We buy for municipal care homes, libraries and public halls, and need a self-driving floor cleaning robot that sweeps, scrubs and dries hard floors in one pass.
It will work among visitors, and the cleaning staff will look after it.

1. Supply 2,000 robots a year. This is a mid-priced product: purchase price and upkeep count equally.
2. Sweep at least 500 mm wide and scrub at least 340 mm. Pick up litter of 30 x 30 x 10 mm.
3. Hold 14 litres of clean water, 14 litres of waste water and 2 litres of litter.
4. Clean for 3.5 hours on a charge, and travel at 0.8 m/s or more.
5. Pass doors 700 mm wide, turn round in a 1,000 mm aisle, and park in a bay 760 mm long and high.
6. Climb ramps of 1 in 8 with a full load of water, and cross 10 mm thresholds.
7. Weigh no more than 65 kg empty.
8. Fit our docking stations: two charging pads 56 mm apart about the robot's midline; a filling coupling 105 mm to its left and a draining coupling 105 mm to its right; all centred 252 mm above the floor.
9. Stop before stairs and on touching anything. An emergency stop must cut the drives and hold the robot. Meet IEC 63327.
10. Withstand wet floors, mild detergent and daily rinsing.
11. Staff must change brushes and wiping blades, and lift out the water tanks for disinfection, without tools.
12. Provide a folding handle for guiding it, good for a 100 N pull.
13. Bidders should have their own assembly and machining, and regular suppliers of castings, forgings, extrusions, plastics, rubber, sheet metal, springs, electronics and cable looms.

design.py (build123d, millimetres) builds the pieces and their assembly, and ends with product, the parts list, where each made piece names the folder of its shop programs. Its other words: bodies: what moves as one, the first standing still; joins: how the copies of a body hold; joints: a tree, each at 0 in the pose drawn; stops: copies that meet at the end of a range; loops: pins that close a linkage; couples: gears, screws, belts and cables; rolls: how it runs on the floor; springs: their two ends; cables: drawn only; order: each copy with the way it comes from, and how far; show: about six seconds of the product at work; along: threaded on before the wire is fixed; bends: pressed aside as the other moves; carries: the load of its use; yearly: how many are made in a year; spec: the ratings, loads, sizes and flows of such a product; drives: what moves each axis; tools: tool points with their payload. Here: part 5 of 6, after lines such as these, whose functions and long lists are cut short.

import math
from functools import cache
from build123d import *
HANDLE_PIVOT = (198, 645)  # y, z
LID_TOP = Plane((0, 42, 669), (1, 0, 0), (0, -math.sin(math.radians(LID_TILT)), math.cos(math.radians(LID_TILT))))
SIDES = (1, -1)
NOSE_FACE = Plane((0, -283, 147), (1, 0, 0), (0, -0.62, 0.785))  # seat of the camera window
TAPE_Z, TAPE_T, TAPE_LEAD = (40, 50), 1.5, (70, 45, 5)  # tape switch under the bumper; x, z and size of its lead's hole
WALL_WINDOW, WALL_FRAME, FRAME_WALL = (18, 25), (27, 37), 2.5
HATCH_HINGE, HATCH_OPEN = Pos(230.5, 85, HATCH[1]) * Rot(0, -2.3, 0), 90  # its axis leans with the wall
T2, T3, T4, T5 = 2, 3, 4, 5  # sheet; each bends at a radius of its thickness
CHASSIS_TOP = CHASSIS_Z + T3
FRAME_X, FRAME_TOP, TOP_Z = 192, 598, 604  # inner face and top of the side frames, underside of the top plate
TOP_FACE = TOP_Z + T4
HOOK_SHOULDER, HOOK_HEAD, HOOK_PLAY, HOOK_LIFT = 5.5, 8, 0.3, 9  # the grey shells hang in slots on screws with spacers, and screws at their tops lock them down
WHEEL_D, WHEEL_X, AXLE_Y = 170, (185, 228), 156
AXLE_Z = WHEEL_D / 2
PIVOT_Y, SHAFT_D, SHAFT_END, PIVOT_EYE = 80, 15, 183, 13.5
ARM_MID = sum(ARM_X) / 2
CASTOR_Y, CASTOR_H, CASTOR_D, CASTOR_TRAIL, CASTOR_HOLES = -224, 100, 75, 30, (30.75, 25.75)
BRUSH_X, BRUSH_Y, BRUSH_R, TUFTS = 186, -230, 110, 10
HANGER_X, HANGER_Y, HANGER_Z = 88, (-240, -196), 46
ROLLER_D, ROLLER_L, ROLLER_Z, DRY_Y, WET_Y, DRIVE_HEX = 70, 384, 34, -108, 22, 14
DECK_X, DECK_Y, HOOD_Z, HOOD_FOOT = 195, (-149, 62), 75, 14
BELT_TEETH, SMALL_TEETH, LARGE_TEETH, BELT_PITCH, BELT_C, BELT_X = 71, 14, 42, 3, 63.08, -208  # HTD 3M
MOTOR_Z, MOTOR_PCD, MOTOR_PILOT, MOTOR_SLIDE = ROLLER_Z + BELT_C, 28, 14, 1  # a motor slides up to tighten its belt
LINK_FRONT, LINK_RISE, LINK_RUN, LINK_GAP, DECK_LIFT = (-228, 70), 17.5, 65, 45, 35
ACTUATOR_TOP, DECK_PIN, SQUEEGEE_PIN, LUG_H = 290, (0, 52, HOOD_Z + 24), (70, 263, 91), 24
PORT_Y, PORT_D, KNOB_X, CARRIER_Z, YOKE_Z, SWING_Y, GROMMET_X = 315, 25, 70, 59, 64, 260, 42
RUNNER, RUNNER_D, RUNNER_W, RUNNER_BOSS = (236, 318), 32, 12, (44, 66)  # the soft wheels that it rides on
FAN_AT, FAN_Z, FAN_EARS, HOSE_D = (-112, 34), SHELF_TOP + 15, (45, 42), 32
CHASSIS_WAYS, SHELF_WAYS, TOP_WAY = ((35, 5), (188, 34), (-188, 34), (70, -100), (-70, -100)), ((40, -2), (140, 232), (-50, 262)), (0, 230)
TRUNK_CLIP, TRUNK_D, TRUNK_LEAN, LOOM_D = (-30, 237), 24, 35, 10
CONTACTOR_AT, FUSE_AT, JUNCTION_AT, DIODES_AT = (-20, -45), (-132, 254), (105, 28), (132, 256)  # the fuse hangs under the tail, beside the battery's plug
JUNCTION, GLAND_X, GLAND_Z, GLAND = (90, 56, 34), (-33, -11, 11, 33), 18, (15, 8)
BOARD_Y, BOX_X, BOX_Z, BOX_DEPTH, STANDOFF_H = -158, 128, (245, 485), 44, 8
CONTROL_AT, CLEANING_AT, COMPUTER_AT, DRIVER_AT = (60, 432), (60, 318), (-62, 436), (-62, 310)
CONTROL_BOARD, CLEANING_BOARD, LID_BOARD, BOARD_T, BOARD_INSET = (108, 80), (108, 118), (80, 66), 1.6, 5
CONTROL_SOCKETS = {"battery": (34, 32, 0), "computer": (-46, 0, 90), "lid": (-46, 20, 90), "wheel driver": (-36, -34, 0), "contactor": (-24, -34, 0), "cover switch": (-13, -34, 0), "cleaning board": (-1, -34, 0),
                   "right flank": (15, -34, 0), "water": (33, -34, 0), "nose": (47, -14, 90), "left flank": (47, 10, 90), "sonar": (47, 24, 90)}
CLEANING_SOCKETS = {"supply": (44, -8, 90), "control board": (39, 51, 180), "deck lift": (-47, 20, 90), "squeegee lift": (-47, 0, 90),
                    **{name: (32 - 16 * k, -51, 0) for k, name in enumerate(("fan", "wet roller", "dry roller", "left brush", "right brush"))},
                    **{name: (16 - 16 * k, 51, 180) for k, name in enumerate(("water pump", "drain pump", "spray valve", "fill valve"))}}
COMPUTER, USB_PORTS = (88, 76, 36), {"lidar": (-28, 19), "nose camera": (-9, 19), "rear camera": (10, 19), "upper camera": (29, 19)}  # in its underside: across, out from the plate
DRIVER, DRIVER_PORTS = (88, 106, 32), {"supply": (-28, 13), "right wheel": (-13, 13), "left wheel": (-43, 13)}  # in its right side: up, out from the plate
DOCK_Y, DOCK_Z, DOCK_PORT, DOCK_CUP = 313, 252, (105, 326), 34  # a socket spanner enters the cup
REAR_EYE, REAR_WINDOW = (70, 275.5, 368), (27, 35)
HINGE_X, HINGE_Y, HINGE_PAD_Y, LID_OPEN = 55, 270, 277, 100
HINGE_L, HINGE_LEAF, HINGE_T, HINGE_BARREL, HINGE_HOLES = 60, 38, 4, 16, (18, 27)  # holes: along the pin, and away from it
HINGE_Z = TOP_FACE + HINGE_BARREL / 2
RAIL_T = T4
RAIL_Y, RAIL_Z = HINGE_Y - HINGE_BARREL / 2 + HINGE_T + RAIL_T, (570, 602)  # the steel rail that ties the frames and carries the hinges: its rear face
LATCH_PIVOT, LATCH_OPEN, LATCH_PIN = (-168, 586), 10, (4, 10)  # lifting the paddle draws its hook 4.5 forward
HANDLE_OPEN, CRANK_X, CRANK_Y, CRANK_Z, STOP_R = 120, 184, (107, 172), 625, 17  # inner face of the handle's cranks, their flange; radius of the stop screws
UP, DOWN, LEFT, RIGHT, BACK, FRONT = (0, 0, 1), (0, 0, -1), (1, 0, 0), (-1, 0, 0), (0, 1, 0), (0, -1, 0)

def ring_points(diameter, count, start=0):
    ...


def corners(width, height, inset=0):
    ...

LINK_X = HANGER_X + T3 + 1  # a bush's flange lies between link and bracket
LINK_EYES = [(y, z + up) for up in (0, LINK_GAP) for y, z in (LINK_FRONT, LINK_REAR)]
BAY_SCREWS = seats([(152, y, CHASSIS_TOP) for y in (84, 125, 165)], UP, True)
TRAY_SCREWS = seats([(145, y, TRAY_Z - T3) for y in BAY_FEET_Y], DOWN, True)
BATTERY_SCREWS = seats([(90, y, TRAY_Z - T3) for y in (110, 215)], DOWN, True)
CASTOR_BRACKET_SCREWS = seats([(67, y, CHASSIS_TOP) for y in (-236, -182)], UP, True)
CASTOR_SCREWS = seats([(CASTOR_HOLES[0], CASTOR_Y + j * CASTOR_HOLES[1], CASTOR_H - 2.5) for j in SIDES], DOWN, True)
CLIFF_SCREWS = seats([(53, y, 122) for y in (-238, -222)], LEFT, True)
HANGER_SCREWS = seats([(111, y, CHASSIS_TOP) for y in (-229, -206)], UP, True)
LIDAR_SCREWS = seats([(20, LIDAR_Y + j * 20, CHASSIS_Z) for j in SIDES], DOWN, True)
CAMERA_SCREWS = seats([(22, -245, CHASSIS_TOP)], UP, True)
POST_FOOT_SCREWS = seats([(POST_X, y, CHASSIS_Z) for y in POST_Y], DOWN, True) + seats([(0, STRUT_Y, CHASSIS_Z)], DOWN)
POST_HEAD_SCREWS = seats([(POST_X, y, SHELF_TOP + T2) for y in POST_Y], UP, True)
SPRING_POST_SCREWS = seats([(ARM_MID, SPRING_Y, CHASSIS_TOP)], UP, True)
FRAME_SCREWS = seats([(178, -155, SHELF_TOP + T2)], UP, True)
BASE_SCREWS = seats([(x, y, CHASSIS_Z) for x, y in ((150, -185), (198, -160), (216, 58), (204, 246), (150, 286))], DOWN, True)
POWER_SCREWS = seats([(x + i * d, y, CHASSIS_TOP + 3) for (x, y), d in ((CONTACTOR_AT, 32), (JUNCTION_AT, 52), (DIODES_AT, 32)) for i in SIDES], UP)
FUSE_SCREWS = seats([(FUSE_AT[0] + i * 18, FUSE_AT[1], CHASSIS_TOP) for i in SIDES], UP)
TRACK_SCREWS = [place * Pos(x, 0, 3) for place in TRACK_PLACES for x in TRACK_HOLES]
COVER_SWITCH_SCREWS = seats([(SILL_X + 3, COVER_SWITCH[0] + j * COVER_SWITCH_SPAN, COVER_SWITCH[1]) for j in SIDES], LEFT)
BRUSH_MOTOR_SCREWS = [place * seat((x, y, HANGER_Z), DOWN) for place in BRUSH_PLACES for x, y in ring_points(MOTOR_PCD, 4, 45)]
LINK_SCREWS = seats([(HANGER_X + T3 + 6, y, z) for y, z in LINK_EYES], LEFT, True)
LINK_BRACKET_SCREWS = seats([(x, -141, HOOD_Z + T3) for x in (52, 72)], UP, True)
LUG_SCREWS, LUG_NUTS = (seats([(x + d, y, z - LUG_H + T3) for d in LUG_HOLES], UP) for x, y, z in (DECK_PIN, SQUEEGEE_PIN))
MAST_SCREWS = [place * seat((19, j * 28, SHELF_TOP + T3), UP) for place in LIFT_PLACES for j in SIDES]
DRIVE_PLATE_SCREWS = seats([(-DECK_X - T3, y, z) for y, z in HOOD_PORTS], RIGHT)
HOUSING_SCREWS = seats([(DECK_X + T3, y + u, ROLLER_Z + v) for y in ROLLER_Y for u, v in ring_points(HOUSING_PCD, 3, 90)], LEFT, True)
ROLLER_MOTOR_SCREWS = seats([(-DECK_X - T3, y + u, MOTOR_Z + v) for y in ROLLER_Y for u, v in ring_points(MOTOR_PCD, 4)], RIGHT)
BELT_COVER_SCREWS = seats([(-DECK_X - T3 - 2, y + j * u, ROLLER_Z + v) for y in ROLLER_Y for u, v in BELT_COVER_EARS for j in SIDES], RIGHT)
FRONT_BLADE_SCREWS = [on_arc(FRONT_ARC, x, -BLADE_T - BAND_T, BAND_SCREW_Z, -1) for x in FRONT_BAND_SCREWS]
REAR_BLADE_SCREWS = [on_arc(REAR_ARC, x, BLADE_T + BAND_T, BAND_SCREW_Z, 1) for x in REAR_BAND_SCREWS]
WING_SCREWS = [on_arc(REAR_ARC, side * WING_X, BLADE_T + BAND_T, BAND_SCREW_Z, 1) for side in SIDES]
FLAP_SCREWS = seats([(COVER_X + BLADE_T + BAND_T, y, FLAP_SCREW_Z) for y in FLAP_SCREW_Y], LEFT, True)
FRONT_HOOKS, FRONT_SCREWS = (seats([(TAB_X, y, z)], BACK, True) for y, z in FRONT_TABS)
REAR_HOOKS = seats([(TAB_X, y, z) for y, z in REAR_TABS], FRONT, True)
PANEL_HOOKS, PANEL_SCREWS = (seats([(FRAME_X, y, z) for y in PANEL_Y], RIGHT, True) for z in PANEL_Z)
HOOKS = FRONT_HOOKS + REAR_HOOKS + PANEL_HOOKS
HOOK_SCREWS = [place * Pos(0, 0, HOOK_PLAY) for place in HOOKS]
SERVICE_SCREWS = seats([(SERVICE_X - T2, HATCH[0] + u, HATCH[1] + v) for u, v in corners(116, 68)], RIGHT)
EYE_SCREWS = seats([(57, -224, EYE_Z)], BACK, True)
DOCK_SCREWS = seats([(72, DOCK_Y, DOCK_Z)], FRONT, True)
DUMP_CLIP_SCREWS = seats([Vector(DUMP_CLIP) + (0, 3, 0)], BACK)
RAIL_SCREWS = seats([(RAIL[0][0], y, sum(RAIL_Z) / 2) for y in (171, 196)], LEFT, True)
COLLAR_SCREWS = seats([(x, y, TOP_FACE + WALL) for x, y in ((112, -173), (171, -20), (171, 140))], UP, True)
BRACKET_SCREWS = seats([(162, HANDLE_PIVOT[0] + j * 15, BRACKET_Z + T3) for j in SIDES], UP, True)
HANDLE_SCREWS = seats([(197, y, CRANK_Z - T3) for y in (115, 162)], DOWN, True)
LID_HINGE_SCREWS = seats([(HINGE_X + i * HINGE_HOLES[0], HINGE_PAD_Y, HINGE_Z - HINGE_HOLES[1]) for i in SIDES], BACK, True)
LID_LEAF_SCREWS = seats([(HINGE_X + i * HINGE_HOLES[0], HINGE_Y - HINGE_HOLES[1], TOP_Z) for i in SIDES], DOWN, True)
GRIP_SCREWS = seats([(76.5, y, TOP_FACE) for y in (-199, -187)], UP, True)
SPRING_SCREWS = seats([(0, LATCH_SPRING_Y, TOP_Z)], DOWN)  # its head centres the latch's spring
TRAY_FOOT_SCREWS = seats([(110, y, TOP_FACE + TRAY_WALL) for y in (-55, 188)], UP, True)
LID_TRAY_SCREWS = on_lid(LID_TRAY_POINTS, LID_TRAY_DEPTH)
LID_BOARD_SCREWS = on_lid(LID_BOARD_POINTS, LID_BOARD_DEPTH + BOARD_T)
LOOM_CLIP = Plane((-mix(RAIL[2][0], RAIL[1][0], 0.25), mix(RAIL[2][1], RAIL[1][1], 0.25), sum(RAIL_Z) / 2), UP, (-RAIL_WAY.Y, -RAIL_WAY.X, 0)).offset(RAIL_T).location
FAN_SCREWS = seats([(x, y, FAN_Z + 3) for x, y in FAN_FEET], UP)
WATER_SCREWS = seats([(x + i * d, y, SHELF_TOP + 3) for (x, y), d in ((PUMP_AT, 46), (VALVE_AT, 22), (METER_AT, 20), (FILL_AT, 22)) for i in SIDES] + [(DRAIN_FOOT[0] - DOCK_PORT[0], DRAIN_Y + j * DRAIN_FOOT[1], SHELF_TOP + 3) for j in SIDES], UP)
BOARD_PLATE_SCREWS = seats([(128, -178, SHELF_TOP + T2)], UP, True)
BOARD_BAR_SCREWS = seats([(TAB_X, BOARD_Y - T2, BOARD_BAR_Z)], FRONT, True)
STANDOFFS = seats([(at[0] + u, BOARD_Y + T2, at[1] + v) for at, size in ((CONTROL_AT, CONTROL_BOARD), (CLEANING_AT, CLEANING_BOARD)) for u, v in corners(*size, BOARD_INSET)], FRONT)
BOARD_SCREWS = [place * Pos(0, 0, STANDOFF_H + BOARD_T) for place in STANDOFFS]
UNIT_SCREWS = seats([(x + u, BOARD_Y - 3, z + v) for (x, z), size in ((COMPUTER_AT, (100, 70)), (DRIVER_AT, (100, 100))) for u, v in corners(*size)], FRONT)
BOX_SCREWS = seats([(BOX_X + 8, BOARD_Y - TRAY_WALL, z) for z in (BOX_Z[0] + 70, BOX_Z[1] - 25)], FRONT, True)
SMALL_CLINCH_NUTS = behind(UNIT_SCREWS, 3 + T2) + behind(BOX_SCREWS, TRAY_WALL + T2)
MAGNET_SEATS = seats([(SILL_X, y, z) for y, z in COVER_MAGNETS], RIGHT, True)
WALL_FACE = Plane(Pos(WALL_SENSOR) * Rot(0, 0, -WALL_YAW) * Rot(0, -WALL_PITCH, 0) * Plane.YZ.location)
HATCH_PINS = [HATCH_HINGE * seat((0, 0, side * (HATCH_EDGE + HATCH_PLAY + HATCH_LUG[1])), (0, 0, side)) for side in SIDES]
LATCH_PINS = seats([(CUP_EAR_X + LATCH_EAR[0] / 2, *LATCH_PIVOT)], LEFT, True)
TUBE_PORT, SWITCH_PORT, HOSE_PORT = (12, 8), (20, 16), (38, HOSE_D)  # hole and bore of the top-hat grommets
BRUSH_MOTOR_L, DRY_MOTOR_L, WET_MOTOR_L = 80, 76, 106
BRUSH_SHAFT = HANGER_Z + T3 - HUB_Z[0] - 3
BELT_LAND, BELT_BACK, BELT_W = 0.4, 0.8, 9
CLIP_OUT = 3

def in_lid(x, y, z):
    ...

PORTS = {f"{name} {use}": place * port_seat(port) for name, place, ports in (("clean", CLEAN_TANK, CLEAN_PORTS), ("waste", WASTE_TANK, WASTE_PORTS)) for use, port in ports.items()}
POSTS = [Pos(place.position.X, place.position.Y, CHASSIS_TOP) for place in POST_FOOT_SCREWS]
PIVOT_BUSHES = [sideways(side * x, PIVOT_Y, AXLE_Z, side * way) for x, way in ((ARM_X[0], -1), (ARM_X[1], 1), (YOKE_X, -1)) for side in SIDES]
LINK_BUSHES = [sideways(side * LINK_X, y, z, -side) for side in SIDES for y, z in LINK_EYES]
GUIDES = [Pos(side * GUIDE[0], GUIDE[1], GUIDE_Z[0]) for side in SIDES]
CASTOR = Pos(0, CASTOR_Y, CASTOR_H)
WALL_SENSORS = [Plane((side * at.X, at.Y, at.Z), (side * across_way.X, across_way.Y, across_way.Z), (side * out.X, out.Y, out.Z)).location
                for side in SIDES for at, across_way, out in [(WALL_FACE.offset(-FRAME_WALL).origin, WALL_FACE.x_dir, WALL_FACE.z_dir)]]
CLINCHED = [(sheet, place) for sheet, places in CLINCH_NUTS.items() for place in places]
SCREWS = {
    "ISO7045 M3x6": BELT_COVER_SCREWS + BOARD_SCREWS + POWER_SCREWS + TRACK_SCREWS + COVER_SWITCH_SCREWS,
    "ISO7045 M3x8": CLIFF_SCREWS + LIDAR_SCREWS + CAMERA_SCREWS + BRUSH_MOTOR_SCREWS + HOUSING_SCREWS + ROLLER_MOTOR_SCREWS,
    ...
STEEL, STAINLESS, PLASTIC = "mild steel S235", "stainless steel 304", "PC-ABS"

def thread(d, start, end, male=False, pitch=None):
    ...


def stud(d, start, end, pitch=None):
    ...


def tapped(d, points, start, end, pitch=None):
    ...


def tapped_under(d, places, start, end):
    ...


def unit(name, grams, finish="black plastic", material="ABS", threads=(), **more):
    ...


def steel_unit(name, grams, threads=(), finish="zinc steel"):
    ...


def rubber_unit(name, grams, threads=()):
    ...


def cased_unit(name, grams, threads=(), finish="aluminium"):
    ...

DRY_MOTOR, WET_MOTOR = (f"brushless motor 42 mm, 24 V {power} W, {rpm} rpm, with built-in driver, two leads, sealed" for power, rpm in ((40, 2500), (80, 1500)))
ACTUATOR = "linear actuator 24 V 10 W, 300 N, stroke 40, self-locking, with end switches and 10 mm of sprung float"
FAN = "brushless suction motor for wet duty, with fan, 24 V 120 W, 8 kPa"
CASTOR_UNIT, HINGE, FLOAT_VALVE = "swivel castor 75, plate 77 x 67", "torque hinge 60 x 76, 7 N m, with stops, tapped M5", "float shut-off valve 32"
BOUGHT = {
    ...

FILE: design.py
    "Bristle ring": unit("side brush ring 220, nylon tufts", 18, material="PA6"),
    "Dry roller": unit("sweeping roller 70 x 384, 6 rows of nylon", 380, "#303030 plastic", "PP"),
    "Wet roller": unit("scrubbing roller 70 x 384, 18 rows of nylon", 450, "#2f62b0 plastic", "PP"),
    "Dry motor": cased_unit(DRY_MOTOR, 375, tapped(3, ring_points(MOTOR_PCD, 4), 0, 7), "black paint"),
    "Dry motor rotor": steel_unit(DRY_MOTOR, 110),
    "Wet motor": cased_unit(WET_MOTOR, 595, tapped(3, ring_points(MOTOR_PCD, 4), 0, 7), "black paint"),
    "Wet motor rotor": steel_unit(WET_MOTOR, 190),
    "Roller pulley": cased_unit(f"timing pulley HTD 3M, {LARGE_TEETH} teeth, bore 12, without flanges", 45, [thread(4, (11, 0, 9.8), (6, 0, 9.8))]),
    "Motor pulley": cased_unit(f"timing pulley HTD 3M, {SMALL_TEETH} teeth, bore 6", 9, [thread(4, (8, 0, 9.8), (3, 0, 9.8))]),
    "Belt": rubber_unit(f"timing belt HTD {BELT_TEETH * BELT_PITCH}-3M-{BELT_W}", 5),
    "Nozzle": unit("drip nozzle 0.5 with tee for tube 4, stem M6", 6, "stainless steel", STAINLESS, stud(6, 0, -11)),
    "Barb cap": rubber_unit("rubber cap for a barb 4", 0.2),
    "Actuator": cased_unit(ACTUATOR, 380),
    "Actuator rod": steel_unit(ACTUATOR, 70, finish="stainless steel"),
    "Fan": unit(FAN, 620, material="PA6-GF30"),
    "Fan impeller": cased_unit(FAN, 140),
    "Air filter": unit("in-line air filter with demister, twist-open housing, for hose 32", 110, material="PP"),
    "Exhaust sleeve": unit("closed-cell foam sleeve 84 x 68 x 78", 12, "black rubber", "foam"),
    "Water pump": unit("diaphragm pump 24 V 8 W, 0.5 l/min", 210),
    "Drain pump": unit("in-line impeller pump 24 V 20 W, 8 l/min, with check valve, for hose 16", 190),
    "Solenoid valve": unit("solenoid valve 24 V 4 W, for tube 8", 90),
    "Flow meter": unit("flow meter 5 V, 30 to 500 ml/min", 25, "white plastic"),
    **{f"{name} grommet": unit(f"top-hat grommet {hole} x {bore}, for a wall of 4", hole / 10, "black rubber", "rubber EPDM") for name, (hole, bore) in (("Tube", TUBE_PORT), ("Switch", SWITCH_PORT), ("Hose", HOSE_PORT))},
    "Hose fitting": unit("straight hose joiner 8", 3, "white plastic", "PP"),  # its barbs, and those of the elbows and nozzles, are left plain
    "Drain fitting": unit("straight hose joiner 16", 5, "white plastic", "PP"),
    "Strainer": unit("in-line bowl strainer 26, for a joiner 8", 14, "white plastic", "PP"),
    "Debris basket": unit("debris basket 60 x 144, mesh 2, for an elbow 32", 45, "white plastic", "PP"),
    **{f"{name} elbow": unit("short hose elbow 32", 16, material="PP") for name in ("Inlet", "Dump")},
    "Dump cuff": unit("drain hose cuff 38 with screw cap and O-ring", 45, material="PP"),
    "Hose clip": unit("pipe clip 38", 8, material="PA6"),
    "Hose elbow": unit("hose elbow 32", 18, material="PP"),
    "Float switch": unit("side float switch 16, reed contact", 14, "white plastic", "PP"),
    "Float cage": unit(FLOAT_VALVE, 26, "white plastic", "PP"),
    "Float ball": unit(FLOAT_VALVE, 4, "orange plastic", "PP", rattles=True),
    "Fill coupling": unit("self-sealing dock coupling M20x1.5, for tube 8", 14, material="acetal (POM)", threads=stud(20, 0, -22, 1.5)),
    "Drain coupling": unit("self-sealing dock coupling M20x1.5, bore 13, for hose 16", 12, material="acetal (POM)", threads=stud(20, 0, -22, 1.5)),
    "Dock contacts": unit("sprung charging contacts, 2 poles, 30 A", 110),
    "Contactor": unit("sealed contactor, coil 24 V 3 W, 50 A DC", 150),
    "Fuse": unit("sealed fuse holder with MIDI fuse 40 A", 45, threads=tapped_under(4, FUSE_SCREWS, T3, 11)),
    "Junction box": unit("sealed distribution box 24 V 40 A, 8 glands, with minus bar and fuses of 30, 20, 25 and 5 A", 160, "#8a8d90 plastic"),
    "Charge diodes": cased_unit("dual ideal-diode module 24 V 30 A, potted, with status output", 60),
    "Computer": cased_unit("navigation computer, eight cores, Wi-Fi and 4G, CAN, 4 USB ports, 9 to 36 V 15 W", 330),
    "Wheel driver": cased_unit("two-channel hub motor driver 24 V, 15 A and 30 A peak, CAN", 380, finish="black paint"),
    "Lidar": unit("lidar 2D, 25 m, USB 5 V 3 W", 190, threads=tapped(3, corners(40, 40), 0, 7)),
    "Depth camera": unit("stereo depth camera, USB 5 V 3 W", 95, threads=tapped_under(3, CAMERA_SCREWS, T3, 10)),
    "Upper camera": unit("depth camera, USB 5 V 2 W", 60),
    "Rear camera": unit("wide-angle depth camera, USB 5 V 1.5 W", 25),
    "Cliff sensor": unit("infrared cliff sensor 5 V", 12),
    "Track sensor": unit("infrared cliff sensor 5 V, flat mounting", 8),
    "Tape switch": unit("self-adhesive tape switch 10 x 1.5, with end resistor 8k2", 14, "black rubber", "PVC"),
    "Cover switch": unit("sealed reed switch, 30 V 0.5 A", 5),
    "Wall sensor": unit("line laser wall sensor 5 V", 25),
    "Ultrasonic sensor": unit("ultrasonic sensor 40 kHz, 5 V", 2),
    "Left LED strip": unit("flexible RGB LED strip 5 V 1 W, left", 4, "white plastic"),
    "Right LED strip": unit("flexible RGB LED strip 5 V 1 W, right", 4, "white plastic"),
    "Small lens": unit("cover glass 9 x 1.6", 0.3, "#101018 plastic", "glass"),

    "Large lens": unit("cover glass 19 x 1.6", 1.1, "#101018 plastic", "glass"),
    "Screen glass": unit("touch glass 180 x 106 x 1.6", 75, "#35363b plastic", "glass"),
    "Display": unit("LCD 7 inch, module 165 x 100, serial, 5 V 3 W", 160),
    "Legend plate": unit("legend plate 46 for an emergency stop", 2, "#f2b21b plastic"),
    "Stop button": unit("emergency stop 16, turn to release, 2 NC", 22, "#f01818 plastic", threads=stud(16, 0, -12, 1)),
    "Mode button": unit("push button 19, lit green, 5 V", 18, threads=stud(19, 0, -14, 1)),
    "Power switch": unit("latching push switch 19, 24 V 5 A", 18, threads=stud(19, 0, -14, 1)),
    "Charge socket": steel_unit("charging socket 20, 2 poles, 20 A", 30, stud(20, 0, -12, 1.5), "chrome"),
    "Hinge leaf": steel_unit(HINGE, 105, [thread(5, *((i * HINGE_HOLES[0], RAIL_Y - RAIL_T - depth, HINGE_Z - HINGE_HOLES[1]) for depth in (0, HINGE_T))) for i in SIDES], "blackened steel"),
    "Hinge arm": steel_unit(HINGE, 110, tapped(5, [(i * HINGE_HOLES[0], HINGE_Y - HINGE_HOLES[1]) for i in SIDES], TOP_FACE, TOP_FACE + HINGE_T), "blackened steel"),
}


def each(name, first, last=None):
    """The names of a run of copies."""
    return [f"{name}-{k}" for k in range(first, (last or first) + 1)]


def one(*names, number=1):
    return [f"{name}-{number}" for name in names]


def screw_name(place):
    return next(f"Screw {size.split()[1]}-{k + 1}" for size, places in SCREWS.items() for k, other in enumerate(places) if other is place)


def screws(*groups):
    return [screw_name(place) for group in groups for place in group]


def way_of(place):
    return tuple(round(v, 4) for v in Plane(place).z_dir)


def put(names, way=None, travel=60, **more):
    step = {"put": [names] if isinstance(names, str) else names, **more}
    return {**step, "from": list(way), "travel": travel} if way else step


def fit(name, places, first=1, travel=30, back=False):
    """Steps that put copies in, each along its own axis."""
    return along(each(name, first, first + len(places) - 1), places, travel, back)


def along(names, places, travel, back=False):
    ways = {}
    for name, place in zip(names, places):
        ways.setdefault(tuple(-v if back else v for v in way_of(place)), []).append(name)
    return [put(group, way, travel) for way, group in ways.items()]


def drive(*groups, travel=20):
    places = [place for group in groups for place in group]
    return along(screws(places), places, travel)


def aside(name, steps, way=None, travel=60, **more):
    """A group that is built on the bench, and the step that puts it in."""
    return [{"group": name, "steps": steps}, put("@" + name, way, travel, **more)]


def hinge(name, on, moves, at, axis=LEFT, span=None, **more):
    return {"name": name, "type": "hinge", "on": on, "moves": moves, "at": list(at), "axis": list(axis), **({"range": list(span)} if span else {}), **more}


def motor(joint, by, rated, peak, speed, **more):
    return {"joint": joint, "by": by, "rated": rated, "peak": peak, "speed": speed, **more}


HANDS = ((1, "left", 1), (2, "right", -1))
ROLLERS = ((1, "dry", DRY_Y), (2, "wet", WET_Y))
LIFTS = ((1, "deck", "deck", DECK_PIN, DECK_LIFT), (2, "squeegee", "yoke", SQUEEGEE_PIN, 34))
LINK_NAMES = [f"{level} {side} link" for side in ("left", "right") for level in ("lower", "upper")]
LINK_PINS = [((side * LINK_X, *LINK_EYES[k]), (side * LINK_X, *LINK_EYES[k + 1])) for side in SIDES for k in (0, 2)]
TANKS, ARMS = one("Clean tank", "Waste tank"), one("Left wheel arm", "Right wheel arm")
ARM_SWING, SQUEEGEE_SWING = 16, 3.5
LID_UP, LID_DOWN = tuple(LID_TOP.z_dir), tuple(-LID_TOP.z_dir)

BODIES = {
    "chassis": ["Chassis-1"],
    "castor fork": ["Castor fork-1"],
    "castor wheel": ["Castor wheel-1"],
    **{f"{side} arm": [ARMS[n - 1], *one("Hub stator", "Axle nut", "Pivot bush", number=n), f"Pivot bush-{n + 2}"] for n, side, _ in HANDS},
    **{f"{side} wheel": one("Hub rotor", "Tyre", number=n) for n, side, _ in HANDS},
    **{f"{side} brush": one("Brush motor shaft", "Brush hub", "Bristle ring", "Flat thumb screw", number=n) for n, side, _ in HANDS},
    **{name: each("Deck link", k + 1) + each("Link bush", 2 * k + 1, 2 * k + 2) for k, name in enumerate(LINK_NAMES)},
    "deck": [*one("Deck hood", "Drive plate", "Service end", "Dry motor", "Wet motor", "Dust bin", "Bin lip", "Left link bracket", "Right link bracket", "Lift lug", "Barb cap"),
             *(copy for name in ("Deck thumb screw", "Drive housing", "Idle housing", "Belt", "Belt cover") for copy in each(name, 1, 2)), *each("Bearing outer", 1, 6), *each("Nozzle", 1, 4),
             *each("Pivot screw", 1, 8)[1::2], *each("Lock nut M6", 1, 8)[1::2], *each("Lock nut M6", 16, 19), *screws(LINK_BRACKET_SCREWS, LUG_SCREWS, DRIVE_PLATE_SCREWS, HOUSING_SCREWS, ROLLER_MOTOR_SCREWS, BELT_COVER_SCREWS)],
    **{f"{name} roller": [f"{name.title()} roller-1", *one("Drive spindle", "Idle spindle", "Spindle clip", "Roller pulley", "Set screw", number=n), *each("Bearing inner", 3 * n - 2, 3 * n)] for n, name, _ in ROLLERS},
    **{f"{name} rotor": [f"{name.title()} motor rotor-1", f"Motor pulley-{n}", f"Set screw-{n + 2}"] for n, name, _ in ROLLERS},
    **{f"{name} actuator": each("Actuator", n) for n, name, *_ in LIFTS},
    **{f"{name} rod": one("Actuator rod", number=n) + one("Clevis pin", "Pin clip", number=2 * n - 1) for n, name, *_ in LIFTS},
    "yoke": ["Squeegee yoke-1", "Lift lug-2", "Link bush-9", *each("Pivot bush", 5, 6), *each("Grommet", 1, 2), *each("Clinch stud", 1, 2), *each("Lock nut M5", 1, 2)],
    "squeegee": [*one("Squeegee carrier", "Squeegee frame", "Front blade", "Rear blade", "Front band", "Rear band"), *each("Pivot screw", 9, 11), *each("Lock nut M6", 9, 11),
                 *(copy for name in ("Runner fork", "Lever nut", "Wing screw", "Star knob", "Guide screw") for copy in each(name, 1, 2)), *each("Flat thumb screw", 3, 8)],
    **{f"{side} guide": one("Guide roller", "Guide cap", number=n) for n, side, _ in HANDS},
    **{f"{side} runner": each("Runner wheel", n) for n, side, _ in HANDS},
    "impeller": ["Fan impeller-1"],
    "hatch": one("Hatch", "Strike plate"),
    "lid": [*one("Top plate", "Top grommet", "Grip cup", "Latch spring", "Collar", "Lid", "Lid tray", "Screen glass", "Display", "Legend plate", "Stop button", "Mode button", "Light ring", "Ring cap", "Lid flap", "Lid board"),
            *(copy for name in ("Hinge arm", "Latch pin", "Handle bracket") for copy in each(name, 1, 2)), *each("Tank buffer", 1, 4), "Panel nut M16-1", "Panel nut M19-2",
            *(f"Clinch nut M5-{k}" for k, (sheet, _) in enumerate(CLINCHED, 1) if sheet == "Top plate"),
            *screws(COLLAR_SCREWS, BRACKET_SCREWS, GRIP_SCREWS, SPRING_SCREWS, TRAY_FOOT_SCREWS, LID_TRAY_SCREWS, LID_LEAF_SCREWS, LID_BOARD_SCREWS)],
    "paddle": ["Paddle-1"],
    "handle": [*one("Handle", "Left crank", "Right crank"), *(copy for name in ("Stop screw", "Handle bolt", "Thrust washer", "Disc springs") for copy in each(name, 1, 2)), *each("Friction washer", 1, 4),
               *each("Lock nut M6", 20, 21), *screws(HANDLE_SCREWS)],
}

JOINS = [
    *([f"Pivot bush-{k}", seat_name, "press"] for k, seat_name in enumerate(2 * ARMS + 2 * ["Squeegee yoke-1"], 1)),
    *([f"Link bush-{k}", f"Deck link-{(k + 1) // 2}", "press"] for k in range(1, 9)), ["Link bush-9", "Squeegee yoke-1", "press"],
    *([name, "Board plate-1", "press"] for name in each("Standoff", 1, len(STANDOFFS)) + each("Clinch nut M4", 1, len(SMALL_CLINCH_NUTS))),
    *([f"Clinch nut M5-{k}", f"{sheet}-1", "press"] for k, (sheet, _) in enumerate(CLINCHED, 1)),
    *([name, "Squeegee yoke-1", "press"] for name in each("Clinch stud", 1, 2)),
    ["Trunk clip-1", "Left frame-1", "snap"], ["Trunk clip-2", "Right frame-1", "snap"], ["Loom clip-1", "Hinge rail-1", "snap"],
    *([f"{a}-{n}", f"{b}-{n}", how] for n in (1, 2) for a, b, how in (("Bristle ring", "Brush hub", "glue"), ("Bump stop", "Travel bolt", "press"), ("Guide cap", "Guide roller", "snap"), ("Tank gasket", "Tank cover", "glue"))),
    ["Bin lip-1", "Deck hood-1", "glue"], ["Dust bin-1", "Deck hood-1", "rests"], ["Barb cap-1", "Nozzle-1", "press"],
    *([name, "Base cover-1", "glue"] for name in one("Bumper", "Tape switch", "Left light strip", "Right light strip", "Camera window")),
    *([f"{side} LED strip-1", f"{side} light strip-1", "glue"] for side in ("Left", "Right")),
    *([name, "Camera window-1", "glue"] for name in each("Small lens", 1, 3) + ["Large lens-1"]),
    *([f"Magnet-{k}", cover, "glue"] for k, cover in enumerate(4 * ["Left cover-1"] + 4 * ["Right cover-1"] + ["Left cover-1"], 1)),
    *([name, "Chassis-1", "magnet"] for name in each("Magnet", 1, len(MAGNET_SEATS))),
    *(join for n, tank in enumerate(TANKS, 1) for join in ([tank, "Shelf-1", "rests"], [f"Tank cover-{n}", tank, "rests"])),  # buffers hold the tanks down, and squeezed foam holds the covers in
    *(join for grommet, parts, tanks in (("Tube grommet", each("Hose fitting", 1, 3), (0, 0, 0)), ("Switch grommet", each("Float switch", 1, 2), (0, 1)), ("Hose grommet", ["Inlet elbow-1", *each("Hose elbow", 1, 2)], (1, 1, 1)))
      for k, (part, n) in enumerate(zip(parts, tanks), 1) for join in ([f"{grommet}-{k}", TANKS[n], "press"], [part, f"{grommet}-{k}", "press"])),
    ["Switch grommet-3", "Waste tank-1", "press"], ["Drain fitting-1", "Switch grommet-3", "press"], ["Hose grommet-4", "Rear shell-1", "press"], ["Dump elbow-1", "Hose grommet-4", "press"],
    ["Float cage-1", "Hose elbow-1", "press"], ["Debris basket-1", "Inlet elbow-1", "press"], ["Strainer-1", "Hose fitting-1", "press"], ["Air filter-1", "Fan-1", "press"],
    ["Dump cuff-1", "Hose clip-1", "clamp"], ["Rear camera-1", "Rear shell-1", "glue"],
    ["Sensor horn-1", "Front shell-1", "glue"], ["Ultrasonic sensor-1", "Sensor horn-1", "glue"], ["Wall sensor-1", "Left panel-1", "glue"], ["Wall sensor-2", "Right panel-1", "glue"],
    *(join for n in (1, 2) for join in ([f"Latch pin-{n}", "Grip cup-1", "press"], [f"Hatch pin-{n}", "Left panel-1", "press"])),
    ["Push latch-1", "Service plate-1", "press"], ["Strike plate-1", "Hatch-1", "glue"],
    ["Screen glass-1", "Lid-1", "glue"], ["Display-1", "Lid-1", "glue"], ["Light ring-1", "Lid-1", "glue"], ["Ring cap-1", "Light ring-1", "glue"], ["Lid flap-1", "Lid-1", "snap"],
]

JOINTS = [
    hinge("castor swivel", "chassis", "castor fork", CASTOR.position, UP),
    hinge("castor wheel", "castor fork", "castor wheel", (0, CASTOR_Y + CASTOR_TRAIL, CASTOR_D / 2)),
    *(joint for n, side, x in HANDS for joint in (
        hinge(f"{side} suspension", "chassis", f"{side} arm", (x * ARM_MID, PIVOT_Y, AXLE_Z), span=(0, ARM_SWING)),
        hinge(f"{side} wheel", f"{side} arm", f"{side} wheel", (x * sum(WHEEL_X) / 2, AXLE_Y, AXLE_Z)),
        hinge(f"{side} brush", "chassis", f"{side} brush", (x * BRUSH_X, BRUSH_Y, HANGER_Z), (0, 0, -x)))),
    *(hinge(name, "chassis", name, front) for name, (front, _) in zip(LINK_NAMES, LINK_PINS)),
    hinge("deck pivot", LINK_NAMES[0], "deck", LINK_PINS[0][1]),
    *(hinge(f"{name} {part}", "deck", f"{name} {part}", (BELT_X, y, z)) for _, name, y in ROLLERS for part, z in (("roller", ROLLER_Z), ("rotor", MOTOR_Z))),
    hinge("squeegee pivot", "chassis", "yoke", (0, PIVOT_Y, AXLE_Z)),
    hinge("squeegee swing", "yoke", "squeegee", (0, SWING_Y, YOKE_Z), UP, (-SQUEEGEE_SWING, SQUEEGEE_SWING)),  # on two rubber bushings, which centre it
    *(hinge(f"{side} guide", "squeegee", f"{side} guide", GUIDES[n - 1].position, UP) for n, side, _ in HANDS),
    *(hinge(f"{side} runner", "squeegee", f"{side} runner", (x * RUNNER[0], RUNNER[1], RUNNER_D / 2)) for _, side, x in HANDS),
    *(joint for _, name, _, (x, y, z), stroke in LIFTS for joint in (
        hinge(f"{name} actuator", "chassis", f"{name} actuator", (x, y, ACTUATOR_TOP)),
        {"name": f"{name} lift", "type": "slide", "on": f"{name} actuator", "moves": f"{name} rod", "at": [x, y, z + 80], "axis": list(UP), "range": [0, stroke]})),  # the last 5 of the stroke, for worn bristles and blades, lie below the floor and are left out
    hinge("fan", "chassis", "impeller", (*FAN_AT, FAN_Z + 30), UP),
    hinge("hatch", "chassis", "hatch", HATCH_HINGE.position, -Plane(HATCH_HINGE).z_dir, (0, HATCH_OPEN), holds_by="hand"),  # the push latch's magnet keeps it shut
    hinge("lid", "chassis", "lid", (0, HINGE_Y, HINGE_Z), RIGHT, (0, LID_OPEN), after={"paddle": LATCH_OPEN}, holds_by=one("Hinge arm", "Hinge leaf")),
    hinge("paddle", "lid", "paddle", (0, *LATCH_PIVOT), RIGHT, (0, LATCH_OPEN)),
    hinge("handle", "lid", "handle", (0, *HANDLE_PIVOT), RIGHT, (0, HANDLE_OPEN), holds_by=one("Friction washer", "Handle bracket")),
]


def roller_drive(n, name):
    """One roller's bearings, motor and belt, on the drive plate."""
    k, rings = 3 * n - 2, slice(3 * n - 3, 3 * n)
    return [*aside(f"{name} drive bearing", [put(f"Drive housing-{n}"), put(one("Bearing outer", "Bearing inner", number=k + 1), RIGHT), put(one("Bearing outer", "Bearing inner", number=k), RIGHT)], LEFT),
            put(f"Drive spindle-{n}", LEFT, 80), put(one(f"{name.title()} motor", f"{name.title()} motor rotor"), LEFT), *drive(HOUSING_SCREWS[6:][rings], ROLLER_MOTOR_SCREWS[4 * n - 4:4 * n]),
            put(f"Roller pulley-{n}", RIGHT), *aside(f"{name} belt", [put(f"Motor pulley-{n}"), put(f"Belt-{n}", in_place="wound")], RIGHT),  # it slides onto the flangeless pulley
            put([f"Set screw-{n}", f"Set screw-{n + 2}"], FRONT, 35), put(f"Belt cover-{n}", RIGHT), *drive(BELT_COVER_SCREWS[4 * n - 4:4 * n])]


def lift_unit(n):
    """An actuator, pinned to its lug."""
    return [put(one("Actuator", "Actuator rod", number=n), UP), put(f"Clevis pin-{2 * n - 1}", LEFT, 30), put(f"Pin clip-{2 * n - 1}", FRONT, 20)]


def roller_idler(n, name):
    return [*aside(f"{name} idle bearing", [put(f"Idle housing-{n}"), put(one("Bearing outer", "Bearing inner", number=3 * n), LEFT), put(f"Idle spindle-{n}", RIGHT), put(f"Spindle clip-{n}", FRONT, 25)], RIGHT),
            *drive(HOUSING_SCREWS[3 * n - 3:3 * n])]


def clinched(sheet):
    """A sheet, with its M5 nuts pressed in."""
    names, places = zip(*((f"Clinch nut M5-{k}", place) for k, (name, place) in enumerate(CLINCHED, 1) if name == sheet))
    return [put(f"{sheet}-1"), *along(names, places, 10)]


def hooks(places):
    numbers = [k for k, place in enumerate(HOOKS) if any(place is other for other in places)]
    return [*fit("Hook spacer", places, numbers[0] + 1), *drive([HOOK_SCREWS[k] for k in numbers])]


RUNNING_GEAR = [
    put("Chassis-1"), put(one("Lidar", "Contactor", "Junction box", "Charge diodes") + each("Post", 1, len(POSTS)) + each("Chassis grommet", 1, len(CHASSIS_WAYS)), UP),
    put(["Depth camera-1", *each("Track sensor", 1, 4)], DOWN), put("Cover switch-1", LEFT), *drive(LIDAR_SCREWS, POWER_SCREWS, POST_FOOT_SCREWS, CAMERA_SCREWS, TRACK_SCREWS, COVER_SWITCH_SCREWS),
    *(step for _, side, _ in HANDS for step in aside(f"{side} bay wall", clinched(f"{side.title()} bay wall"), DOWN, 130)),
    *aside("yoke", [put("Squeegee yoke-1"), *fit("Pivot bush", PIVOT_BUSHES[4:], 5), put(each("Clinch stud", 1, 2), DOWN), put(["Link bush-9", *each("Grommet", 1, 2), "Lift lug-2"], UP), put(each("Lock nut M5", 1, 2), UP)], BACK, 300),
    put("Pivot shaft-1", LEFT, 420), *drive(BAY_SCREWS),  # the shaft lines up the bay walls before their screws are tightened, and no spring loads it yet
    *aside("castor", [*clinched("Castor bracket"), put(one("Castor plate", "Castor fork", "Castor wheel"), DOWN), put("Cliff sensor-1", LEFT), put("Cliff sensor-2", RIGHT), *drive(CASTOR_SCREWS, CLIFF_SCREWS), put(each("Lock nut M6", 12, 15), UP)], DOWN),
    *(step for _, side, _ in HANDS for step in aside(f"{side} hanger", clinched(f"{side.title()} hanger"), DOWN)), *drive(CASTOR_BRACKET_SCREWS, HANGER_SCREWS),
    *(step for n, side, x in HANDS for step in (
        *aside(f"{side} arm", [put(ARMS[n - 1]), put(f"Pivot bush-{n}", (-x, 0, 0)), put(f"Pivot bush-{n + 2}", (x, 0, 0)), put(one("Hub stator", "Hub rotor", "Tyre", number=n), (x, 0, 0)), put(f"Axle nut-{n}", (-x, 0, 0))], (x, 0, 0), 110),
        *aside(f"{side} spring", [put(f"Spring post-{n}"), put(f"Bump stop-{n}", DOWN), put(f"Wheel spring-{n}", DOWN, 120)], BACK, 130))),  # the arm hangs 10 degrees low meanwhile, and the travel bolt draws it up
    put(each("Shaft clip", 1, 2), DOWN, 30), put("Fuse-1", BACK, 100), *drive(SPRING_POST_SCREWS, FUSE_SCREWS),
    *(step for n, side, _ in HANDS for step in aside(f"{side} travel bolt", [put(f"Travel bolt-{n}"), put(f"Rebound stop-{n}", UP, 70)], DOWN, 80)),
    put("Squeegee carrier-1", DOWN),
    put(each("Pivot screw", 9, 11), UP), put(each("Lock nut M6", 9, 11), DOWN), *lift_unit(2),
]
DECK = [
    *aside("deck", [
        put("Deck hood-1"), put(each("Nozzle", 1, 4) + one("Left link bracket", "Right link bracket", "Lift lug"), UP), put(each("Lock nut M6", 16, 19) + ["Bin lip-1"], DOWN), *drive(LINK_BRACKET_SCREWS, LUG_SCREWS), put("Barb cap-1", RIGHT), *lift_unit(1),
        *aside("drive end", [put("Drive plate-1"), *(step for n, name, _ in ROLLERS for step in roller_drive(n, name))], RIGHT, 120), *drive(DRIVE_PLATE_SCREWS), put(one("Dry roller", "Wet roller"), LEFT, 400),
        *aside("service end", [put("Service end-1"), *(step for n, name, _ in ROLLERS for step in roller_idler(n, name))], LEFT), put(each("Deck thumb screw", 1, 2), LEFT)], path=[[0, 0, -190], [0, -10, 0], [0, 0, -130]]),
    *(step for k, name in enumerate(LINK_NAMES) for step in aside(name, [put(f"Deck link-{k + 1}"), *fit("Link bush", LINK_BUSHES[2 * k:2 * k + 2], 2 * k + 1)], (SIDES[k // 2], 0, 0), 150)),
    *fit("Pivot screw", LINK_SCREWS, travel=150),
    *(put(each("Lock nut M6", 4 * n - 3, 4 * n), path=[[-9 * x, 0, 0], [0, 0, -130]]) for n, _, x in HANDS),
    *(put(one("Brush motor", "Brush motor shaft", number=n), path=[[0, 0, BRUSH_SHAFT + 2], [0, -100, 0]]) for n, _, _ in HANDS), *drive(BRUSH_MOTOR_SCREWS),  # after the links, whose screws they would hide
]
BASE = [
    *aside("base cover", [put("Base cover-1"), put("Tape switch-1", FRONT, 200), put("Bumper-1", FRONT, 200),
                          *(step for side in ("Left", "Right") for step in aside(f"{side.lower()} light", [put(f"{side} light strip-1"), put(f"{side} LED strip-1", DOWN)], UP)),
                          put("Camera window-1", NOSE_FACE.z_dir), put(each("Small lens", 1, 3) + ["Large lens-1"], NOSE_FACE.z_dir)], UP, 250),
    put("Tail cover-1", UP, 250), *drive(BASE_SCREWS, travel=170),
    *aside("shelf", [put("Shelf-1"), put(each("Shelf grommet", 1, len(SHELF_WAYS)), UP)], UP, 100),
    put(each("Fan mount", 1, 4) + one("Exhaust sleeve", "Water pump", "Flow meter", "Drain pump") + each("Solenoid valve", 1, 2), UP, 80), put(one("Fan", "Fan impeller"), UP), *drive(WATER_SCREWS, FAN_SCREWS),
    put(each("Lift mast", 1, 2), UP, 90), *drive(MAST_SCREWS), put(each("Clevis pin", 1, 4)[1::2], LEFT, 30), put(each("Pin clip", 1, 4)[1::2], FRONT, 20),
    *(step for n, side, x in HANDS for step in aside(f"{side} frame", [*clinched(f"{side.title()} frame"), put(f"Trunk clip-{n}", (x, 0, 0))], UP)), *drive(POST_HEAD_SCREWS, FRAME_SCREWS),
    *aside("board box", [*clinched("Board plate"), put(each("Standoff", 1, len(STANDOFFS)) + each("Clinch nut M4", 1, len(SMALL_CLINCH_NUTS)), BACK), put(one("Control board", "Cleaning board", "Computer", "Wheel driver"), FRONT), *drive(BOARD_SCREWS, UNIT_SCREWS)], UP, 420),
    *drive(BOARD_PLATE_SCREWS, BOARD_BAR_SCREWS), put("Board cover-1", FRONT), *drive(BOX_SCREWS),
    *aside("hinge rail", [put("Hinge rail-1"), *fit("Loom clip", [LOOM_CLIP])], UP), *drive(RAIL_SCREWS),
]
SHELLS = [
    *aside("front shell", [put("Front shell-1"), put(one("Upper camera", "Sensor horn"), BACK), put("Ultrasonic sensor-1", BACK), *drive(EYE_SCREWS), *hooks(FRONT_HOOKS)], path=[[0, 0, 20], [0, -66, 16], [0, -270, 0]]),
    *aside("rear shell", [put("Rear shell-1"), put("Dock contacts-1", FRONT), *drive(DOCK_SCREWS), put(one("Fill coupling", "Drain coupling", "Hose clip") + ["Hose grommet-4"], BACK),
                          put(each("Panel nut M20", 1, 2) + ["Rear camera-1"], FRONT), put("Dump elbow-1", BACK), *drive(DUMP_CLIP_SCREWS), put("Dump cuff-1", UP), *hooks(REAR_HOOKS)], path=[[0, 0, 20], [0, 160, 0]]),
    *aside("left panel", [put("Left panel-1"), *fit("Wall sensor", WALL_SENSORS[:1], back=True), *aside("hatch", [put("Hatch-1"), put("Strike plate-1", RIGHT)], LEFT), *fit("Hatch pin", HATCH_PINS, travel=14),
                          *aside("service plate", [put("Service plate-1"), put(one("Power switch", "Charge socket"), LEFT), put(one("Push latch", "Push latch plunger"), LEFT), put(["Panel nut M19-1", "Panel nut M20-3"], RIGHT)], RIGHT),
                          *drive(SERVICE_SCREWS), *hooks(PANEL_HOOKS[:2])], path=[[0, 0, HOOK_LIFT], [80, 0, 0]]),
    *aside("right panel", [put("Right panel-1"), *fit("Wall sensor", WALL_SENSORS[1:], 2, back=True), *hooks(PANEL_HOOKS[2:])], path=[[0, 0, HOOK_LIFT], [-80, 0, 0]]),
    *drive(FRONT_SCREWS, PANEL_SCREWS),
    *aside("clean tank", [put("Clean tank-1"), put(each("Tube grommet", 1, 3) + ["Switch grommet-1"], BACK), put(each("Hose fitting", 1, 3) + ["Float switch-1"], BACK, 70), put("Strainer-1", BACK)], UP, 420),
    *aside("waste tank", [put("Waste tank-1"), put(["Switch grommet-3", "Hose grommet-1"], BACK), put(["Hose grommet-2", "Switch grommet-2"], FRONT), put("Hose grommet-3", DOWN),
                          put(["Drain fitting-1", "Inlet elbow-1"], BACK), put(["Hose elbow-1", "Float switch-2"], FRONT, 70), put("Hose elbow-2", DOWN),
                          put(one("Float cage", "Float ball"), path=[[0, 32, 0], [-FAN_AT[0], 0, 0], [0, 0, 160]]), put("Debris basket-1", path=[[0, -22, 0], [0, 0, 190]])], UP, 440),
    *(step for n in (1, 2) for step in aside(f"tank cover {n}", [put(f"Tank cover-{n}"), put(f"Tank gasket-{n}", DOWN)], UP)),
    put("Air filter-1", path=[[0, 0, 20], [68, 0, 0], [0, 0, 360]]),  # between the tanks, the way that it is changed with the top open
]


def handle_pivot(n, side, x):
    """A crank, bolted to its bracket between two friction washers."""
    inner = (-x, 0, 0)
    return aside(f"{side} pivot", [put(f"{side.title()} crank-1"), put([f"Stop screw-{n}", f"Friction washer-{2 * n}"], inner), *(put(name, inner) for name in (f"Handle bracket-{n}", f"Friction washer-{2 * n - 1}")),
                                   *(put(name, inner) for name in one("Thrust washer", "Disc springs", "Handle bolt", number=n)), put(f"Lock nut M6-{19 + n}", (x, 0, 0))], DOWN)


TOP = [
    *aside("top", [
        *clinched("Top plate"), put("Top grommet-1", UP), put(each("Tank buffer", 1, 4), DOWN), *(put(one("Hinge leaf", "Hinge arm", number=n), UP) for n in (1, 2)), *drive(LID_LEAF_SCREWS, SPRING_SCREWS),
        *aside("latch", [put("Grip cup-1"), put("Paddle-1", UP), *fit("Latch pin", LATCH_PINS), put("Latch spring-1", UP)], DOWN), *drive(GRIP_SCREWS),
        put("Collar-1", UP, 100), *drive(COLLAR_SCREWS),
        *aside("handle", [put("Handle-1"), *(step for hand in HANDS for step in handle_pivot(*hand)), *drive(HANDLE_SCREWS)], UP, 100), *drive(BRACKET_SCREWS),
        put("Lid tray-1", UP, 80), *drive(TRAY_FOOT_SCREWS, travel=70),
        *aside("lid", [put("Lid-1"), put("Display-1", LID_DOWN), put(one("Screen glass", "Legend plate", "Mode button", "Light ring", "Lid flap"), LID_UP), put(one("Stop button", "Ring cap"), LID_UP),
                       put(["Panel nut M16-1", "Panel nut M19-2", "Lid board-1"], LID_DOWN), *drive(LID_BOARD_SCREWS)], LID_UP, 100), *drive(LID_TRAY_SCREWS, travel=60)],
        path=[[0, -5, 0], [0, 0, 120]]),  # the last move takes the hook under its catch, and the hinges to their rail
    *drive(LID_HINGE_SCREWS),
]
TOOLS = [
    *aside("battery", [put("Battery tray-1"), put("Battery-1", UP), *drive(BATTERY_SCREWS)], DOWN, 220), *drive(TRAY_SCREWS),
    *(step for n, side, _ in HANDS for step in aside(f"{side} brush", [put(f"Brush hub-{n}"), put(f"Bristle ring-{n}", DOWN)], DOWN)), put(each("Flat thumb screw", 1, 2), DOWN),
    *aside("squeegee", [put("Squeegee frame-1"), put("Front blade-1", FRONT), put("Front band-1", FRONT), put("Rear blade-1", BACK), put("Rear band-1", DOWN), *fit("Flat thumb screw", FRONT_BLADE_SCREWS + REAR_BLADE_SCREWS, 3), *fit("Wing screw", WING_SCREWS),
                        *(put(one("Runner fork", "Runner wheel", number=n), DOWN) for n in (1, 2)), put(each("Lever nut", 1, 2), UP),
                        put(each("Guide roller", 1, 2), UP), put(each("Guide screw", 1, 2), UP), put(each("Guide cap", 1, 2), UP)], DOWN, 110), put(each("Star knob", 1, 2), UP, 20),
    put("Dust bin-1", LEFT, 460),
    *(step for n, side, x in HANDS for step in aside(f"{side} cover", [put(f"{side.title()} cover-1"), put(each("Magnet", 4 * n - 3, 4 * n) + ["Magnet-9"] * (x > 0), (-x, 0, 0)), put(f"Side skirt-{n}", (x, 0, 0)), put(f"Skirt strip-{n}", (x, 0, 0)),
                                                                       *drive(FLAP_SCREWS[3 * n - 3:3 * n])], (x, 0, 0))),
]


def cable(d, finish, *points):
    """A point lies on the chassis, unless it begins with another body's name."""
    return {"d": d, "finish": finish, "through": [[p[0], list(p[1:])] if isinstance(p[0], str) else ["chassis", list(p)] for p in points]}


def flipped(*points):
    return [(-x, y, z) for x, y, z in points]


def lid_point(x, y, z):
    return ("lid", *(round(v, 1) for v in in_lid(x, y, z).position))


def port_point(name, out, down=0):
    return tuple(round(v, 1) for v in (PORTS[name] * Pos(0, down, out)).position)


def control(name):
    return CONTROL_AT[0] + CONTROL_SOCKETS[name][0], PLUG_Y, CONTROL_AT[1] + CONTROL_SOCKETS[name][1]


def cleaning(name):
    return CLEANING_AT[0] + CLEANING_SOCKETS[name][0], PLUG_Y, CLEANING_AT[1] + CLEANING_SOCKETS[name][1]


def computer(name):
    return COMPUTER_AT[0] + USB_PORTS[name][0], BOARD_Y - USB_PORTS[name][1], COMPUTER_AT[1] - COMPUTER[1] / 2


def wheel_driver(name):
    return DRIVER_AT[0] - DRIVER[0] / 2, BOARD_Y - DRIVER_PORTS[name][1], DRIVER_AT[1] + DRIVER_PORTS[name][0]


def gland(number, side):
    """On the junction box's front (-1) or rear (1), counted from the right."""
    return JUNCTION_AT[0] + GLAND_X[number], JUNCTION_AT[1] + side * (JUNCTION[1] / 2 + GLAND[1]), CHASSIS_TOP + GLAND_Z


def lanes(way, names, places):
    """The leads of a loom, side by side along its way."""
    way, across_way, result = [Vector(point) for point in way], Vector(LEFT), {name: [] for name in names}
    for before, here, after in zip([way[0], *way], way, [*way[1:], way[-1]]):
        along_way = (after - before).normalized()
        across_way = (across_way - along_way * across_way.dot(along_way)).normalized()
        for name, (u, v) in zip(names, places):
            result[name].append(tuple(round(c, 1) for c in here + across_way * u + along_way.cross(across_way) * v))
    return result


LEAD, PLUS, SIGNAL, TUBE, HOSE = "black rubber", "red rubber", "#707378 plastic", "#d8e6f0 plastic", "#2a2a2c plastic"
PLUG_Y = BOARD_Y + T2 - STANDOFF_H - BOARD_T

# A loom runs along each frame, from under the shelf through its clip to a gate of the board box. Leads from above the shelf join it at its third point.
LOOM_WAY = [(207, -21, 219), (FRAME_X + T2 + CLIP_OUT + TRUNK_D / 2, *TRUNK_CLIP), (209, -54, 262), (208, -94, 279), (203, -128, 284), (186, -153, 284), (160, -168, 283)]
LEFT_LOOM = lanes(LOOM_WAY, ("supply", "fan", "wet roller", "dry roller", "battery", "left flank", "cover switch", "squeegee lift", "fill valve", "drain pump", "water", "spray valve", "water pump", "deck lift",
                             "contactor", "nose", "right brush", "left brush"), ring_points(8.5, 4) + ring_points(18, 14))
RIGHT_LOOM = lanes(flipped(*LOOM_WAY), ("supply", "right flank", "right wheel", "rear camera", "lid", "lidar", "left wheel", "nose camera"), ring_points(14.5, 8))
WHEEL_WAY = [(153, 134, 126), (154, 100, 137), (168, 68, 141), (180, 48, 149), (186, 36, 160)]
AXLE_WAY = [(163, AXLE_Y, AXLE_Z), (150, AXLE_Y - 3, 93), (145, AXLE_Y - 10, 111)]
BRUSH_WAY = [(186, -230, 129), (180, -219, 141), (166, -204, 150), (122, -171, 153), (84, -127, 143), (73, -103, 159)]
FRONT_TRACK_WAY = [(198, -170, 152), (177, -161, 152), (127, -143, 149), (84, -112, 147), (73, -94, 164)]
REAR_TRACK_WAY = [(186, 252, 152), (182, 219, 151), (177, 118, 150), (182, 56, 150), (193, 34, 164)]
WALL_WAY = [tuple(round(v, 1) for v in WALL_FACE.offset(-FRAME_WALL - 12).origin), (206, 128, 381), (203, 103, 358), (209, 60, 302), (214, -2, 267)]
NOSE_FORK = (60, -158, 148)

# Supply rails
#   Battery: 25.6 V, 40 A through the fuse, to the junction box.
#   Charging: 17 A from the dock contacts or the socket, each through its own ideal diode and the box's 25 A fuse, in leads of 2 x 2.5 mm2. The diodes pass nothing outward, so pads and pins are dead.
#   Logic: 25.6 V, 1.5 A through the box's 5 A fuse and the power switch to the control board. It passes 1 A on to the computer, whose USB ports feed lidar and cameras,
#     and makes 5 V twice, 2 A each: 0.6 A for its controller and the sensors, 1.2 A for lid and lights.
#   Drives: 25.6 V through the contactor, then 30 A to the wheel driver and 20 A to the cleaning board.
#     The coil is fed through both NC contacts of the stop button, the left cover's switch and a transistor of the control board; without it the wheels' spring brakes close.
# Loads and their drivers; each cable below names the socket that it ends in
#   Hub motors, 6 A and 15 A peak each, with brakes, Hall sensors and encoders: wheel driver, by one lead through each axle.
#   Roller motors, 2 A and 4 A (10 A peak), and fan, 5 A, each with its driver built in; brush motors, 1 A: measured outputs of the cleaning board.
#   Pumps, 0.4 A and 0.9 A, and valves, 0.2 A: its plain outputs. Actuators, 0.5 A: its two bridges.
#   Lidar and the three cameras: USB ports of the computer.
#   Cliff, track, wall and ultrasonic sensors, tape switch, float switches, flow meter, charge signal, light strips: control board.
#   Stop button, mode button, light ring, display: lid board, and the loom through the hinge.
# Each line is a sheathed cable with all its cores. Sensors that share a plug meet its lead in moulded forks. Plugs, push-in fittings and hose cuffs are left out
CABLES = [
    # battery, fuse, contactor and charging
    cable(6, PLUS, (-54, 236, 140), (-68, 247, 141), (-84, 254, 142), (-107, 256, 144)),
    cable(6, PLUS, (-115, 265, 147), (-96, 278, 143), (-76, 278, 155), (-76, 263, 179), (-117, 245, 184), (-145, 212, 168), (-152, 162, 172), (-142, 99, 171), (-112, 82, 174), (-24, 77, 180), (45, 85, 179), (62, 78, 180), gland(0, 1)),
    cable(6, LEAD, (84, 236, 128), (83, 255, 138), (85, 278, 166), (101, 276, 188), (126, 246, 194), (136, 200, 186), (138, 110, 182), gland(3, 1)),
    cable(6, PLUS, gland(0, -1), (62, -23, 179), (38, -34, 176), (5, -36, 175)),
    cable(6, PLUS, (5, -54, 175), (50, -54, 176), (80, -34, 179), gland(1, -1)),
    cable(7, LEAD, (45, DOCK_Y + 5, DOCK_Z - 13), (64, 314, 219), (92, 302, 206), (114, 284, 197), (124, 264, 181)),  # dock contacts
    cable(7, LEAD, (207, 128, 256), (207, 152, 251), (206, 176, 231), (199, 193, 211), (165, 227, 199), (148, 250, 181)),  # charge socket
    cable(7, LEAD, (130, 243, 173), (131, 215, 172), (133, 150, 172), (131, 97, 176), (123, 78, 179), gland(2, 1)),
    # supplies and links of the boards
    cable(4, LEAD, gland(1, 1), (99, 75, 186), (133, 85, 199), (179, 90, 207), (193, 100, 213), (200, 109, 219)),  # to the power switch
    cable(4, PLUS, (207, 108.5, 223), (207, 86, 220), (208, 43, 206), (210, -4, 199), *LEFT_LOOM["battery"], (144, -189, 284), (115, -184, 312), (116, -194, 418), (103, -184, 454), control("battery")),
    cable(7, LEAD, gland(3, -1), (150, -24, 184), (182, -28, 190), (201, -19, 202), *LEFT_LOOM["supply"], (136, -186, 285), (116, -184, 294), cleaning("supply")),
    cable(7, LEAD, gland(2, -1), (103, -33, 188), (59, -68, 195), (2, -78, 193), (-101, -57, 190), (-170, -25, 191), (-193, -19, 207), *RIGHT_LOOM["supply"], (-131, -168, 280), wheel_driver("supply")),
    cable(3, SIGNAL, (5, -45, 198), (48, -47, 213), (151, -43, 202), (193, -27, 206), *LEFT_LOOM["contactor"], (132, -181, 290), (92, -188, 330), (54, -193, 380), (41, -178, 393), control("contactor")),
    cable(4, SIGNAL, control("cleaning board"), (64, -177, 395), (80, -187, 384), (93, -178, 373), cleaning("control board")),
    cable(4, SIGNAL, control("computer"), (7, -176, 432), (-6, -183, 432), (-18, -186, 432)),
    cable(4, SIGNAL, control("wheel driver"), (19, -178, 391), (0, -186, 368), (-18, -180, 352)),
    # wheels, brushes, deck and lifts
    cable(6, LEAD, *(("left arm", *p) for p in AXLE_WAY), *WHEEL_WAY, (181, 21, 188), (153, 1, 206), (90, -50, 207), (2, -86, 204), (-101, -67, 202), (-168, -33, 193), (-201, -25, 207), *RIGHT_LOOM["left wheel"], (-139, -174, 269), wheel_driver("left wheel")),
    cable(6, LEAD, *(("right arm", *p) for p in flipped(*AXLE_WAY)), *flipped(*WHEEL_WAY), (-192, 16, 181), (-201, 0, 200), *RIGHT_LOOM["right wheel"], (-131, -167, 294), wheel_driver("right wheel")),
    cable(4, LEAD, *BRUSH_WAY, (90, -85, 177), (164, -49, 185), (194, -28, 196), *LEFT_LOOM["left brush"], (131, -187, 275), (70, -193, 280), (53, -182, 272), cleaning("left brush")),
    cable(4, LEAD, *flipped(*BRUSH_WAY), (-57, -84, 172), (0, -75, 172), (89, -69, 170), (160, -57, 184), (199, -30, 200), *LEFT_LOOM["right brush"], (130, -182, 268), (60, -193, 259), (35, -179, 264), cleaning("right brush")),
    cable(5, LEAD, ("deck", DRY_MOTOR_L - DECK_X, DRY_Y, MOTOR_Z), ("deck", -102, -109, 99), (-80, -117, 115), (-66, -113, 138), (-64, -101, 162), (-47, -85, 183), (0, -70, 184), (90, -60, 186), (160, -38, 192), (194, -24, 203), *LEFT_LOOM["dry roller"], (133, -186, 280), (93, -189, 282), (71, -184, 275), cleaning("dry roller")),
    cable(5, LEAD, ("deck", WET_MOTOR_L - DECK_X, WET_Y, MOTOR_Z), ("deck", -60, 22, 99), (0, 18, 120), (27, 12, 144), (35, 11, 164), (48, 5, 190), (81, -10, 208), (158, -18, 197), (194, -17, 206), *LEFT_LOOM["wet roller"], (131, -182, 273), (111, -194, 268), (82, -178, 266), cleaning("wet roller")),
    cable(3, LEAD, ("deck actuator", -35, 37, 205), (-21, 31, 206), (12, 20, 209), (78, 4, 214), (159, -21, 210), (192, -24, 209), *LEFT_LOOM["deck lift"], (123, -173, 292), (86, -188, 330), (34, -192, 335), (21, -180, 337), cleaning("deck lift")),
    cable(3, LEAD, ("squeegee actuator", 35, 278, 205), (48, 282, 205), (88, 284, 209), (132, 256, 209), (152, 190, 200), (164, 72, 199), (191, 22, 200), (208, -3, 210), *LEFT_LOOM["squeegee lift"], (130, -183, 280), (92, -190, 301), (32, -193, 316), (16, -179, 318), cleaning("squeegee lift")),
    # lidar and cameras
    cable(4, SIGNAL, (0, -163, 168), (-9, -147, 168), (-29, -125, 169), (-48, -114, 170), (-100, -90, 174), (-162, -47, 184), (-201, -25, 200), *RIGHT_LOOM["lidar"], (-125, -184, 287), (-111, -180, 313), (-109, -176, 361), (-99, -177, 381), computer("lidar")),
    cable(4, SIGNAL, (0, -239, 148), (-4, -197, 150), (-23, -158, 151), (-61, -118, 147), (-70, -104, 162), (-89, -89, 182), (-164, -57, 187), (-192, -29, 204), *RIGHT_LOOM["nose camera"], (-128, -187, 281), (-112, -192, 311), (-110, -182, 362), (-84, -177, 380), computer("nose camera")),
    cable(4, SIGNAL, (REAR_EYE[0], REAR_EYE[1] - 18, REAR_EYE[2]), (54, 239, 363), (2, 226, 363), (-174, 242, 359), (-204, 213, 351), (-202, 82, 303), (-216, -11, 268), *RIGHT_LOOM["rear camera"][2:], (-128, -173, 294), (-120, -164, 325), (-110, -168, 363), (-65, -176, 380), computer("rear camera")),
    cable(4, SIGNAL, (-45, -219, 517), (-70, -209, 515), (-122, -190, 492), (-150, -185, 438), (-161, -192, 314), (-132, -184, 298), (-117, -181, 309), (-115, -178, 360), (-102, -169, 373), (-46, -171, 379), computer("upper camera")),
    # sensors and lights
    cable(4, SIGNAL, NOSE_FORK, (62, -120, 148), (68, -100, 163), (84, -83, 180), (159, -58, 194), (195, -29, 203), *LEFT_LOOM["nose"], (126, -172, 278), (112, -174, 320), (115, -185, 390), (110, -177, 411), control("nose")),
    cable(3, SIGNAL, (64, -266, 122), (69, -257, 128), (75, -235, 138), (70, -189, 139), NOSE_FORK),  # cliff sensors
    cable(3, SIGNAL, (-64, -266, 122), (-71, -256, 128), (-79, -234, 136), (-65, -177, 140), (-28, -165, 147), NOSE_FORK),
    cable(4, SIGNAL, (92, -279, 139), (87, -268, 140), (82, -252, 142), (80, -200, 149), NOSE_FORK),  # light strips
    cable(4, SIGNAL, (-92, -279, 139), (-88, -268, 140), (-84, -247, 142), (-71, -185, 149), (-32, -155, 138), NOSE_FORK),
    cable(3, SIGNAL, (TAPE_LEAD[0], -297, TAPE_LEAD[1]), (70, -288, 54), (72, -274, 75), (74, -252, 112), (64, -215, 140), NOSE_FORK),  # tape switch
    cable(4, SIGNAL, *LEFT_LOOM["left flank"][2:], (131, -173, 294), (117, -177, 320), (120, -191, 412), (112, -180, 438), control("left flank")),
    cable(4, SIGNAL, *LEFT_LOOM["left flank"][:3]),
    cable(3, SIGNAL, *REAR_TRACK_WAY, (195, 20, 188), (207, -2, 205), LEFT_LOOM["left flank"][0]),
